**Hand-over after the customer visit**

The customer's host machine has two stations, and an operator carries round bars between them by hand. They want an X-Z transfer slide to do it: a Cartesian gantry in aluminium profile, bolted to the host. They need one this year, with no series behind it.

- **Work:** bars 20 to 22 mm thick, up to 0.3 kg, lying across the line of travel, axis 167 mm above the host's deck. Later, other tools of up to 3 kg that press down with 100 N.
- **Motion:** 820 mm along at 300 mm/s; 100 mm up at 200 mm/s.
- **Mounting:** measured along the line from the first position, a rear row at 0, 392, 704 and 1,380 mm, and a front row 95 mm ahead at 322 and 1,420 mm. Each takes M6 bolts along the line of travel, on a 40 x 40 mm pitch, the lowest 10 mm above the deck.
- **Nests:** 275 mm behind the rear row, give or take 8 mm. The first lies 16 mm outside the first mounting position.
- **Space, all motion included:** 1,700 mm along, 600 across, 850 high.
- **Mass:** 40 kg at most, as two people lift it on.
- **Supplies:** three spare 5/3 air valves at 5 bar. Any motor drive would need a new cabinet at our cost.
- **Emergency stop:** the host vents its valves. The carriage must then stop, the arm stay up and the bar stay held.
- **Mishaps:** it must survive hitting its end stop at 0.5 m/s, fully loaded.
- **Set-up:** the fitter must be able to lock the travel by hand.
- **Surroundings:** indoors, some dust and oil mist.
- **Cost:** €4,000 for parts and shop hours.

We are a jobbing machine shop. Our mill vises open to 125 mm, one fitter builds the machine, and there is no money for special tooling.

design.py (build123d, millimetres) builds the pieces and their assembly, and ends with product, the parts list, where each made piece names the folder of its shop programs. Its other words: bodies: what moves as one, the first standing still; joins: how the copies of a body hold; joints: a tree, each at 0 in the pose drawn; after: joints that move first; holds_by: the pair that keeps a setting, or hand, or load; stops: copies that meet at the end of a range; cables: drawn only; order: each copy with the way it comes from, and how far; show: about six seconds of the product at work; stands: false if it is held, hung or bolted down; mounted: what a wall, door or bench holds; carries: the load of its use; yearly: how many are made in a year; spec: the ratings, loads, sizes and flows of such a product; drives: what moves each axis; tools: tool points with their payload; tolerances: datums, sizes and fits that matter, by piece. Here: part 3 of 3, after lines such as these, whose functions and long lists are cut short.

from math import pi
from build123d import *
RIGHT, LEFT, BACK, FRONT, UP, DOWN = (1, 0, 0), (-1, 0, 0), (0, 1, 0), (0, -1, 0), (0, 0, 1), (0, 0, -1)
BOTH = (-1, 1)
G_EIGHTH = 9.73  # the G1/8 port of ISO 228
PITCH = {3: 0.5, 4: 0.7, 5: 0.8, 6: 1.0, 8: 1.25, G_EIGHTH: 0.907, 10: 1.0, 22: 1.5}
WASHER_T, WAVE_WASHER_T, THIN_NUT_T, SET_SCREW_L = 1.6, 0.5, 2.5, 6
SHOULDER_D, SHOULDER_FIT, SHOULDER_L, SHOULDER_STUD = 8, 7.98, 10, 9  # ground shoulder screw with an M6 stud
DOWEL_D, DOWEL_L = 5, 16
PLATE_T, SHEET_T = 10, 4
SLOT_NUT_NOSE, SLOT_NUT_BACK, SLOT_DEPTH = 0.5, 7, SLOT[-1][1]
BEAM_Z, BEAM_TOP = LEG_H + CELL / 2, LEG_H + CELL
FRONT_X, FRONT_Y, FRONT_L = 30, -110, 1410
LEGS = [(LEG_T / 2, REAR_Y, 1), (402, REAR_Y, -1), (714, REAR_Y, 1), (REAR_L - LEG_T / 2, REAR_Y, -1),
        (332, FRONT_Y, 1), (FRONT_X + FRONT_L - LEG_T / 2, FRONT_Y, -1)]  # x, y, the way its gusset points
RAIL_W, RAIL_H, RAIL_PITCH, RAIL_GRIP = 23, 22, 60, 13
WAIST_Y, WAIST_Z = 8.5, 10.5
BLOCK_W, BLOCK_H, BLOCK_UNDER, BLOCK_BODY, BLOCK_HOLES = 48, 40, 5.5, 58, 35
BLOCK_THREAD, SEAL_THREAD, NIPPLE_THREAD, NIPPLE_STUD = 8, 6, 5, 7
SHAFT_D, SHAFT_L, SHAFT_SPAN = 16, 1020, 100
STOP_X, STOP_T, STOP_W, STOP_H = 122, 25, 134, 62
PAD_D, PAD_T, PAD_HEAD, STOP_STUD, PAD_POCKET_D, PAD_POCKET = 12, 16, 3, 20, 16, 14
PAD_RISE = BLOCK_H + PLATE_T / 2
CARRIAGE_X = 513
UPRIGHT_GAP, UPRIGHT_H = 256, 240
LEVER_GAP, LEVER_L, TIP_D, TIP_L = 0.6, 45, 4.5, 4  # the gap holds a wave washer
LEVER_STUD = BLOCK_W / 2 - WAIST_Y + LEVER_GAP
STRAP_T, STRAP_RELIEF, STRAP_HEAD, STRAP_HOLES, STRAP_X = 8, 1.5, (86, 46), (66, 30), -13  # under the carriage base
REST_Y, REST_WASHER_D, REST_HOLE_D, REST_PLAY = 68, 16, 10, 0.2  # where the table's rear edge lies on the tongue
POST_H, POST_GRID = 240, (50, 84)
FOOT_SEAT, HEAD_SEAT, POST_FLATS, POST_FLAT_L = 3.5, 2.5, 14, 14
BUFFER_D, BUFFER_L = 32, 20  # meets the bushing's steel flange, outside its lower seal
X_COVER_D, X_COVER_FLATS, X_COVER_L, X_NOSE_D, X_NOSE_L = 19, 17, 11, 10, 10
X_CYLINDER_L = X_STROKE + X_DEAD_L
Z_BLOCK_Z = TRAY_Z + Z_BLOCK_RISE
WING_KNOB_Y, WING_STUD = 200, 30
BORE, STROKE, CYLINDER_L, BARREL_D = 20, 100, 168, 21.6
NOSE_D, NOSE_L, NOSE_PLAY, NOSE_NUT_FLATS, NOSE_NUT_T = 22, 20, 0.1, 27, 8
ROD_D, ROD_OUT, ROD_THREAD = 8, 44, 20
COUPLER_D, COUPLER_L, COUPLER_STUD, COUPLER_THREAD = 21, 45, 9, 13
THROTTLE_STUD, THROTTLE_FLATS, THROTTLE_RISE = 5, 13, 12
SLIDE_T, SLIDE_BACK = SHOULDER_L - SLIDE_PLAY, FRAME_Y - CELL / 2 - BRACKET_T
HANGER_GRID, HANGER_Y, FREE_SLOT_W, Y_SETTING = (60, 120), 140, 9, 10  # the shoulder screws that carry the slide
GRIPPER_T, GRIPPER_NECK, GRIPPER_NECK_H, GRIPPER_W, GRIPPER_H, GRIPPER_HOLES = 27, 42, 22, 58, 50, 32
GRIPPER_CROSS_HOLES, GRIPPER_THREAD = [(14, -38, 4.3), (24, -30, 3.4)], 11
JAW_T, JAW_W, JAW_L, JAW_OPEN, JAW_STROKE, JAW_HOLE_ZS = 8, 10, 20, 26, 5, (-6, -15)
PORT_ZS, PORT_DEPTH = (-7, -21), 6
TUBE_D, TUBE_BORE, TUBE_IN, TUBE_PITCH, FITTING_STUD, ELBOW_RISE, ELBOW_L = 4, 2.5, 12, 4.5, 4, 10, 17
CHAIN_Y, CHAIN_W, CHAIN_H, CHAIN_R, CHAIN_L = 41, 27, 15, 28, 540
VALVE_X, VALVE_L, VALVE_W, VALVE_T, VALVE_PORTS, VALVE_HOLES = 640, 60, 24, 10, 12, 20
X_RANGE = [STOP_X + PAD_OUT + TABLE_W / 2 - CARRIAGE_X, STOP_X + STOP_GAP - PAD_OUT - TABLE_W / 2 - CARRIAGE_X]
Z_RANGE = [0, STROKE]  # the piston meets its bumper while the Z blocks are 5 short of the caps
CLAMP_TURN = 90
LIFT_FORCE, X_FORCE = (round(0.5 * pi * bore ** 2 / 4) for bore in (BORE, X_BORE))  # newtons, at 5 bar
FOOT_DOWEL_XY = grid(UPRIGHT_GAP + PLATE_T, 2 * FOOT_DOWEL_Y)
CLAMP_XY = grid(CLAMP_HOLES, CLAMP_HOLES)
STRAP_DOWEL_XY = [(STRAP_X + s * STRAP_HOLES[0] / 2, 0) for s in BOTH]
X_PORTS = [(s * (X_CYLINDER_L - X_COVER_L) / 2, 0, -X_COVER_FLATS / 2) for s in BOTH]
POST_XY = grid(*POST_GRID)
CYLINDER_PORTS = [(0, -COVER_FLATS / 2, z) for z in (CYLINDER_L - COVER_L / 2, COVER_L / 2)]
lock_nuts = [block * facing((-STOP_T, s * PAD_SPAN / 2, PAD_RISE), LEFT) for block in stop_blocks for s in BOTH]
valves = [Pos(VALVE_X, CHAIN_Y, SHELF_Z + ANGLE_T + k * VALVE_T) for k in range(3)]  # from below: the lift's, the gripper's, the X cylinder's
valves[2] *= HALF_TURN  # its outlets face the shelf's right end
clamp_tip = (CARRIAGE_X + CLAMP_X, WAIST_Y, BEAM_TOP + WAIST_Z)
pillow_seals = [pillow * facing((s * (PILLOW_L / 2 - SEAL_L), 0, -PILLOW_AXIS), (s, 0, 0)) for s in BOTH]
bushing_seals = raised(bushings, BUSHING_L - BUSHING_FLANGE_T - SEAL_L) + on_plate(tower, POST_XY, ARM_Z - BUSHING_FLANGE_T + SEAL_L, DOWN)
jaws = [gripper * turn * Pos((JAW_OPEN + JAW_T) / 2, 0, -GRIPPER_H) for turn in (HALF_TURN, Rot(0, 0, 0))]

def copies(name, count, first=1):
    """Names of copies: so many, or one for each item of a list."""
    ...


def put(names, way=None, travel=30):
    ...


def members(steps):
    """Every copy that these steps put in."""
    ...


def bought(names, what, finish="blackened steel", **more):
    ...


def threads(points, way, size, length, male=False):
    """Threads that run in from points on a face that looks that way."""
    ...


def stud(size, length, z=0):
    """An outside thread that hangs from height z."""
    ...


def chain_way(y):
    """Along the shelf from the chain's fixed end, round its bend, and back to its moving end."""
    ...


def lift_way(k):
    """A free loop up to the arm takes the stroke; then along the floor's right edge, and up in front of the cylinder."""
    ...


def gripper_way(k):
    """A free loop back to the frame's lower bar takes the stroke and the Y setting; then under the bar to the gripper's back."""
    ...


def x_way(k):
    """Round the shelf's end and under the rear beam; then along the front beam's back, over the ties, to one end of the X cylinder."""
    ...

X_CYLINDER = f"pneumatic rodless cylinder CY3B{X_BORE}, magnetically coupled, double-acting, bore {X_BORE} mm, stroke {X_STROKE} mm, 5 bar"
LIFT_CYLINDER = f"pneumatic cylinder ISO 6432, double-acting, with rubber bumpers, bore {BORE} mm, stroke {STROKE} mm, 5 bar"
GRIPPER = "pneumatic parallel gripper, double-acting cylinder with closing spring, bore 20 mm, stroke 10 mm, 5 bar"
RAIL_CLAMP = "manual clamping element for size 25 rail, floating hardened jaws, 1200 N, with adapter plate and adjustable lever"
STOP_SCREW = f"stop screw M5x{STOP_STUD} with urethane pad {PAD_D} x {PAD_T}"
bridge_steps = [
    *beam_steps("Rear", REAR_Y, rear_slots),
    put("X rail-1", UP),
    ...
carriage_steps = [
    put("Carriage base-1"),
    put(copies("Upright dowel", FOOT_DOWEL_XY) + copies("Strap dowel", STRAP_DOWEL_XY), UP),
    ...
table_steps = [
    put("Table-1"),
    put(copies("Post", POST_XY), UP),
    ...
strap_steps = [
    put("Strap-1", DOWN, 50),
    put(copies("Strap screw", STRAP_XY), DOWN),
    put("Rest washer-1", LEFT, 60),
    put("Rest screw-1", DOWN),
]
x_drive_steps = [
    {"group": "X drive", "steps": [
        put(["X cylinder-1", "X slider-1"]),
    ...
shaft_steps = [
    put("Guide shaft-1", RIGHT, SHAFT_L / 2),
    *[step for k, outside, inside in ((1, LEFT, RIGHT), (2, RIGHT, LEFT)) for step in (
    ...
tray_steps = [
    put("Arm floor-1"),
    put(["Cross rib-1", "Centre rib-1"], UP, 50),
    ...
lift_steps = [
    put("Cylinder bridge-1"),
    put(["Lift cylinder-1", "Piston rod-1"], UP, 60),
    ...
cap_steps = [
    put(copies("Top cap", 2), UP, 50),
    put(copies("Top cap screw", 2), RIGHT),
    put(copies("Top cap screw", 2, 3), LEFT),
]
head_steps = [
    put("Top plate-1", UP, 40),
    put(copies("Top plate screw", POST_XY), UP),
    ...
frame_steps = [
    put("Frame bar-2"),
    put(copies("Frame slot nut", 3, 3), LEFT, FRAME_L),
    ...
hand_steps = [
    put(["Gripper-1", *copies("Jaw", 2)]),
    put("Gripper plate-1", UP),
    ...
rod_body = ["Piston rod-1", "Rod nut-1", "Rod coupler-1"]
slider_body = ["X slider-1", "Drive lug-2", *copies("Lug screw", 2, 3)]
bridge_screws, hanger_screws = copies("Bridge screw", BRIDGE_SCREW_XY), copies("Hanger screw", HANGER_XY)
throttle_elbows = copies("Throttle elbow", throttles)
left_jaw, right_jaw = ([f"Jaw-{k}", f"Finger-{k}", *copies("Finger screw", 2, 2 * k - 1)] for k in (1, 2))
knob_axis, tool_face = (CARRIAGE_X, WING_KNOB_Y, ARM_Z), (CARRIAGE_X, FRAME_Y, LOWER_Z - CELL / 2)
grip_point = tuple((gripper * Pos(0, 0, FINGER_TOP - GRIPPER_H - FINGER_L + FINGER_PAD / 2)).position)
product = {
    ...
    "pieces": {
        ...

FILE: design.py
        **bought(["X cylinder"], X_CYLINDER, "stainless steel", material="stainless steel 304", grams=320,
                 threads=threads(X_PORTS, DOWN, 5, PORT_DEPTH)
                 + [thread for s in BOTH for thread in threads([(s * X_CYLINDER_L / 2, 0, 0)], (-s, 0, 0), X_NOSE_D, X_NOSE_L, male=True)]),
        **bought(["X slider"], X_CYLINDER, "aluminium", material="aluminium", grams=230),
        **bought(["Lift cylinder"], LIFT_CYLINDER, "aluminium", material="aluminium", grams=165,
                 threads=stud(NOSE_D, NOSE_L) + threads(CYLINDER_PORTS, FRONT, G_EIGHTH, PORT_DEPTH)),
        **bought(["Piston rod"], LIFT_CYLINDER, "chrome", material="steel", grams=90, threads=stud(ROD_D, ROD_THREAD, ROD_THREAD - ROD_OUT)),
        **bought(["Nose nut"], "mounting nut M22x1.5 for ISO 6432", "zinc steel", material="steel", grams=17,
                 threads=threads([(0, 0, 0)], DOWN, NOSE_D, NOSE_NUT_T)),
        **bought(["Rod coupler"], "self-aligning rod coupler M8", "zinc steel", material="steel", grams=60,
                 threads=stud(ROD_D, COUPLER_STUD) + threads([(0, 0, COUPLER_L)], UP, ROD_D, COUPLER_THREAD)),
        **bought(["Buffer sleeve"], f"urethane buffer sleeve {SHAFT_D} x {BUFFER_D} x {BUFFER_L}", "black rubber", material="TPU", grams=14),
        **bought(["Stop screw"], STOP_SCREW, "zinc steel", material="steel", grams=5, threads=stud(5, STOP_STUD)),
        **bought(["Stop pad"], STOP_SCREW, "#e8e2cf plastic", material="TPU", grams=2),
        **bought(["Rail clamp"], RAIL_CLAMP, "nickel", material="steel", grams=300,
                 threads=threads([(x, y, BLOCK_H) for x, y in CLAMP_XY], UP, 6, BLOCK_THREAD)
                 + threads([(0, BLOCK_W / 2, WAIST_Z)], BACK, 6, BLOCK_W / 2 - WAIST_Y - 1)),
        **bought(["Clamp lever"], RAIL_CLAMP, "black paint", material="steel", grams=40, threads=stud(6, LEVER_STUD - TIP_L, LEVER_STUD)),
        **bought(["Wing knob"], f"wing knob with steel stud M6x{WING_STUD}", "dark grey plastic", material="steel", grams=16, threads=stud(6, WING_STUD)),
        **bought(["Hanger screw", "Drive screw", "Rest screw"], f"ground shoulder screw {SHOULDER_D} x {SHOULDER_L}, M6", material="steel", grams=10,
                 threads=stud(6, SHOULDER_STUD)),
        **bought(["Rest washer"], f"oiled bronze thrust washer {SHOULDER_D} x {REST_WASHER_D} x {STRAP_RELIEF}", "bronze", material="sintered bronze", grams=2),
        **bought(["Gripper"], GRIPPER, "aluminium", material="aluminium", grams=200,
                 threads=threads([(s * GRIPPER_HOLES / 2, 0, 0) for s in BOTH], UP, 5, GRIPPER_THREAD)
                 + threads([(0, GRIPPER_T / 2, z) for z in PORT_ZS], BACK, 5, PORT_DEPTH)),
        **bought(["Jaw"], GRIPPER, "steel", material="steel", grams=18, threads=threads([(JAW_T / 2, 0, z) for z in JAW_HOLE_ZS], RIGHT, 4, JAW_T)),
        **bought(["Check valve"], "double pilot-operated check valve, push-in ports for 4 mm tube, 8 bar", "aluminium", material="aluminium", grams=35),
        **bought(["Chain end"], f"end bracket with strain relief, of energy chain {CHAIN_H} x {CHAIN_W}, R{CHAIN_R}, {CHAIN_L} long",
                 "black plastic", material="PA6-GF30", grams=8),
        **bought(["Tube clip"], "twin P-clip for two 4 mm tubes, M6", "zinc steel", material="steel", grams=5),
        **bought(["Beam clip"], "P-clip for one 4 mm tube, M6", "zinc steel", material="steel", grams=4),
        **bought(["X throttle elbow"], "long push-in swivel air elbow M5 for 4 mm tube, with meter-out throttle", "nickel", material="brass", grams=11,
                 threads=stud(5, FITTING_STUD)),
        **bought(["Throttle elbow"], "push-in air elbow G1/8 for 4 mm tube, with meter-out throttle", "nickel", material="brass", grams=18,
                 threads=stud(G_EIGHTH, THROTTLE_STUD)),
        **bought(["Elbow fitting"], "push-in swivel air elbow M5 for 4 mm tube", "nickel", material="brass", grams=7, threads=stud(5, FITTING_STUD)),
        **bought(["Rear slot nut", "Front slot nut", "Frame slot nut"], "slot nut M6 for slot 8, 30 series", "zinc steel", material="steel", grams=8,
                 threads=threads([(0, 0, -SLOT_NUT_NOSE)], UP, 6, SLOT_NUT_BACK - SLOT_NUT_NOSE)),
        **bought(["Chain end screw"], "ISO4762 M3x6"),
        **bought(["Valve screw"], "ISO4762 M3x35"),
        **bought(["Bushing screw", "Chain bracket screw"], "ISO4762 M4x10"),
        **bought(["Top cap screw", "Tray screw", "Finger screw"], "ISO4762 M4x12"),
        **bought(["Rib screw", "Bridge screw"], "ISO4762 M4x16"),
        **bought(["Slide screw", "Gripper screw"], "ISO4762 M5x12"),
        **bought(["Upright screw", "Brace screw", "Strap screw"], "ISO4762 M5x16"),
        **bought(["Table screw", "Lug screw", "Block plate screw"], "ISO4762 M5x20"),
        **bought(["Leg top screw"], "ISO4762 M5x30", "stainless steel"),
        **bought(["Tie screw", "Base screw", "Z block screw", "Rail clamp screw", "Clip screw", "Beam clip screw"], "ISO4762 M6x10"),
        **bought(["Shelf screw"], "ISO7380 M6x10"),

        **bought(["Gusset screw"], "ISO4762 M6x12", "stainless steel"),
        **bought(["Leg screw"], "ISO4762 M6x16", "stainless steel"),
        **bought(["Gripper plate screw"], "ISO4762 M6x16"),
        **bought(["Bracket screw"], "ISO4762 M6x18"),
        **bought(["X rail screw"], "ISO4762 M6x20"),
        **bought(["Z rail screw"], "ISO4762 M6x22"),
        **bought(["Short leg screw", "Stop block screw"], "ISO4762 M6x60"),
        **bought(["Top plate screw"], "ISO4762 M8x16"),
        **bought(["Shaft screw", "End plate screw"], "ISO4762 M8x20"),
        **bought(["Post screw"], "ISO10642 M8x20"),
        **bought(["Shaft set screw"], f"ISO4026 M4x{SET_SCREW_L}"),
        **bought(["Rod nut"], "ISO4035 M8", "zinc steel"),
        **bought(["Slide nut"], "CLINCH M6", "zinc steel"),
        **bought(["Lock nut"], "ISO4035 M5", "zinc steel"),
        **bought(["Shaft washer"], "ISO7089 M8", "zinc steel"),
        **bought(["Bracket washer", "Wing washer"], "ISO7089 M6", "zinc steel"),
        **bought(["Wave washer", "Lever washer"], "DIN137 M6", "zinc steel"),
        **bought(["Upright dowel", "Strap dowel"], f"ISO2338 {DOWEL_D}x{DOWEL_L}", "steel"),
    },
    "bodies": {
        "frame": [name for name in members(bridge_steps + x_drive_steps + shaft_steps) if name not in slider_body],
        "carriage": members(carriage_steps + table_steps + strap_steps + cap_steps + head_steps) + rod_body + slider_body,
        "clamp": ["Clamp lever-1"],
        "arm": [name for name in members(tray_steps + lift_steps) if name not in rod_body] + bridge_screws + hanger_screws + throttle_elbows,
        "gripper frame": [name for name in members(hand_steps + frame_steps) if name not in left_jaw + right_jaw],
        "wing knob": ["Wing knob-1", "Wave washer-1", "Wing washer-1"],  # the washers lie loose on its stud
        "left jaw": left_jaw,
        "right jaw": right_jaw,
    },
    "joins": [
        *[[name, "Carriage base-1", "press"] for name in copies("Upright dowel", FOOT_DOWEL_XY) + copies("Strap dowel", STRAP_DOWEL_XY)],
        ["Slide nut-1", "Frame slide-1", "press"],
        *[[seal, bushing, "press"] for seal, bushing in zip(copies("Bushing seal", bushing_seals), 2 * copies("Ball bushing", POST_XY))],
        *[[seal, "Pillow block-1", "press"] for seal in copies("Pillow seal", pillow_seals)],
        *[[pad, screw, "glue"] for pad, screw in zip(copies("Stop pad", lock_nuts), copies("Stop screw", lock_nuts))],
    ],
    "joints": [
        {"name": "X", "type": "slide", "on": "frame", "moves": "carriage", "at": (CARRIAGE_X, 0, BEAM_TOP + RAIL_H), "axis": RIGHT,
         "range": X_RANGE, "after": {"X clamp": CLAMP_TURN}, "holds_by": ["Clamp lever-1", "X rail-1"]},
        # A quarter turn frees each clamp. Neither has a stop there, and both can be screwed right out
        # The X clamp parks the carriage for set-up. Open, its lever hangs down, and the wave washer keeps it there.
        {"name": "X clamp", "type": "screw", "on": "carriage", "moves": "clamp", "at": clamp_tip, "axis": BACK, "pitch": PITCH[6],
         "range": [0, CLAMP_TURN], "holds_by": ["Lever washer-1", "Clamp lever-1"]},
        {"name": "Z", "type": "slide", "on": "carriage", "moves": "arm", "at": (CARRIAGE_X, 0, Z_BLOCK_Z), "axis": UP, "range": Z_RANGE},
        {"name": "Y setting", "type": "slide", "on": "arm", "moves": "gripper frame", "at": knob_axis, "axis": BACK,
         "range": [-Y_SETTING, Y_SETTING], "after": {"Y clamp": CLAMP_TURN}, "holds_by": ["Frame slide-1", "Arm floor-1"]},
        {"name": "Y clamp", "type": "screw", "on": "gripper frame", "moves": "wing knob", "at": knob_axis, "axis": UP, "pitch": PITCH[6], "range": [0, CLAMP_TURN]},
        {"name": "left jaw", "type": "slide", "on": "gripper frame", "moves": "left jaw", "at": tuple(jaws[0].position), "axis": RIGHT, "range": [0, JAW_STROKE]},
        {"name": "right jaw", "type": "slide", "on": "gripper frame", "moves": "right jaw", "at": tuple(jaws[1].position), "axis": LEFT, "range": [0, JAW_STROKE]},
    ],
    "stops": [
        {"joint": "X", "at": X_RANGE[0], "between": ["Table-1", "Stop pad-1"]},
        {"joint": "X", "at": X_RANGE[1], "between": ["Table-1", "Stop pad-3"]},
        {"joint": "X clamp", "at": 0, "between": ["Clamp lever-1", "X rail-1"]},
        {"joint": "Z", "at": 0, "between": ["Ball bushing-2", "Buffer sleeve-1"]},
        {"joint": "Z", "at": STROKE, "between": ["Lift cylinder-1", "Piston rod-1"]},
        *[{"joint": "Y setting", "at": s * Y_SETTING, "between": ["Frame slide-1", "Hanger screw-1"]} for s in BOTH],
        {"joint": "Y clamp", "at": 0, "between": ["Wing washer-1", "Arm floor-1"]},
        *[{"joint": joint, "at": at, "between": [jaw, "Gripper-1"]} for joint, jaw in (("left jaw", "Jaw-1"), ("right jaw", "Jaw-2")) for at in (0, JAW_STROKE)],
    ],
    "drives": [
        # The slider pushes the table by its lugs, and the table the carriage by the strap. The pads stop them short of the cylinder's own ends.
        {"joint": "X", "by": ["X cylinder-1", "X slider-1"], "rated": X_FORCE, "peak": X_FORCE, "speed": 300},
        # The cylinder lifts 6 kg and the payload. The throttles hold it to 200 mm/s, which is 0.18 J on its bumper.
        {"joint": "Z", "by": ["Piston rod-1", "Lift cylinder-1"], "rated": LIFT_FORCE, "peak": LIFT_FORCE, "speed": 200},
        *[{"joint": joint, "by": ["Gripper-1", jaw], "rated": 42, "peak": 58, "speed": 50} for joint, jaw in (("left jaw", "Jaw-1"), ("right jaw", "Jaw-2"))],
    ],
    # The fingers take bars of 20 to 23 mm in their vees, or flat work of 15 to 23 mm.
    # Heavier tools are screwed to M6 slot nuts under the lower bar, as the gripper is.
    "tools": [{"on": "Gripper-1", "at": grip_point, "payload_kg": 0.3}, {"on": "Frame bar-2", "at": tool_face, "payload_kg": 3}],
    # Supply: air at 5 bar from three 5/3 valves of the host, with no electric part. Its six hoses plug into the check valves
    # on the bridge, which shut the air in when its stop circuit vents them: the carriage stops, the arm stays up and the gripper
    # shut. If a tube bursts, the gripper's spring holds the work and the arm sinks through its throttle. Two 4 mm tubes run from
    # each valve: through the energy chain to the lift cylinder and to the gripper, and along the bridge to the X cylinder
    "cables": [
        *[{"d": TUBE_D, "finish": "white plastic", "through": way(k)} for way in (lift_way, gripper_way, x_way) for k in range(2)],
        {"d": CHAIN_H, "finish": "black plastic", "through": chain_way(0)},  # the chain's 27 links are drawn as one strand
    ],
    # The cylinder ends are faced until the X cylinder is as long over them as the guide shaft, and go on with medium thread lock.
    # All socket screws go in with medium thread lock. The X rail is the master, and each other guide is tightened where it settles:
    # - the block plates on the bench, once the strap is on and the arm has run its stroke, through the holes in the carriage base;
    # - the pillow block once the shaft is in, and the lugs on a feeler at the slider's end, from above, beside the arm's floor and through its holes;
    # - each stop block, and the front beam on its ties, with the carriage run up to that end.
    "order": [
        *bridge_steps,
        {"group": "carriage", "steps": [
            *carriage_steps,
            put("Clamp lever-1", BACK),
            {"group": "tray", "steps": tray_steps},
            put("@tray", UP, UPRIGHT_H),
            *cap_steps,
            {"group": "table", "steps": table_steps},
            put("@table", DOWN, POST_H + 20),
            *strap_steps]},
        put("@carriage", LEFT, 800),
        *x_drive_steps,
        *shaft_steps,
        {"group": "lift", "steps": lift_steps},
        put("@lift", UP, POST_H + 20),
        put(bridge_screws, UP),
        put(throttle_elbows, FRONT),
        *head_steps,
        {"group": "hand", "steps": hand_steps},
        {"group": "gripper frame", "steps": frame_steps},
        put("@gripper frame", DOWN),
        put(hanger_screws, DOWN),
        put("Wing washer-1", UP),
        put("Wave washer-1", UP),
        put("Wing knob-1", UP, 40),
    ],
    "show": [
        {"move": {"X clamp": CLAMP_TURN}, "seconds": 0.3},
        {"move": {"left jaw": JAW_STROKE, "right jaw": JAW_STROKE}, "seconds": 0.3},
        {"move": {"Z": STROKE}, "seconds": 0.6},
        {"move": {"X": 480}, "seconds": 1.7},
        {"move": {"Z": 0}, "seconds": 0.6},
        {"move": {"left jaw": 0, "right jaw": 0}, "seconds": 0.3},
        {"move": {"Z": STROKE}, "seconds": 0.6},
        {"move": {"X": 0}, "seconds": 1.7},
        {"move": {"Z": 0}, "seconds": 0.6},
    ],
    # The tower's seats are bored to one pattern, within the bushings' play; the slide stays thinner than its screws' shoulders.
    "tolerances": {
        **{name: {"general": "ISO 2768-mK", "features": [{"at": (x, y + shift, z), "size": "H7", "position": 0.02} for x, y in POST_XY]}
           for name, shift, z in (("Table", 0, PLATE_T - FOOT_SEAT / 2), ("Top plate", 0, HEAD_SEAT / 2), ("Arm floor", FRONT_Y, PLATE_T / 2))},
        "Frame slide": {"general": "ISO 2768-mK", "datums": [(0, HANGER_Y, 0)], "features": [{"at": (0, HANGER_Y, -SLIDE_T), "place": 0.02}]},
    },
    "carries": [{"on": ["Gripper plate-1"], "newtons": 30}],
    "stands": False,
    "mounted": copies("Leg", LEGS),
    "spec": {
        "grams": 31500,
        "work": [{"drive": "X", "by": "fluid", "out": "X", "travel": X_RANGE[1] - X_RANGE[0], "newtons": 30, "rated": X_FORCE},
                 {"drive": "Z", "by": "fluid", "out": "Z", "travel": STROKE, "newtons": 100, "rated": LIFT_FORCE}],
        # The tool's thrust, and the loaded carriage running into a stop at 0.5 m/s
        "loads": [{"on": "Frame bar-2", "newtons": 100, "way": UP, "at": tool_face},
                  {"on": "Stop block-1", "newtons": 1180, "way": LEFT, "at": (STOP_X, FRONT_Y, BEAM_TOP + PAD_RISE)}],
        "flows": [{"of": "air", "bar": 5, "bore": 2, **{mouth: tuple((valve * Pos(end * (VALVE_L / 2 - 2), s * VALVE_PORTS / 2, VALVE_T / 2)).position)
                                                       for mouth, end in (("in", 1), ("out", -1))}} for valve in valves for s in BOTH],
    },
}
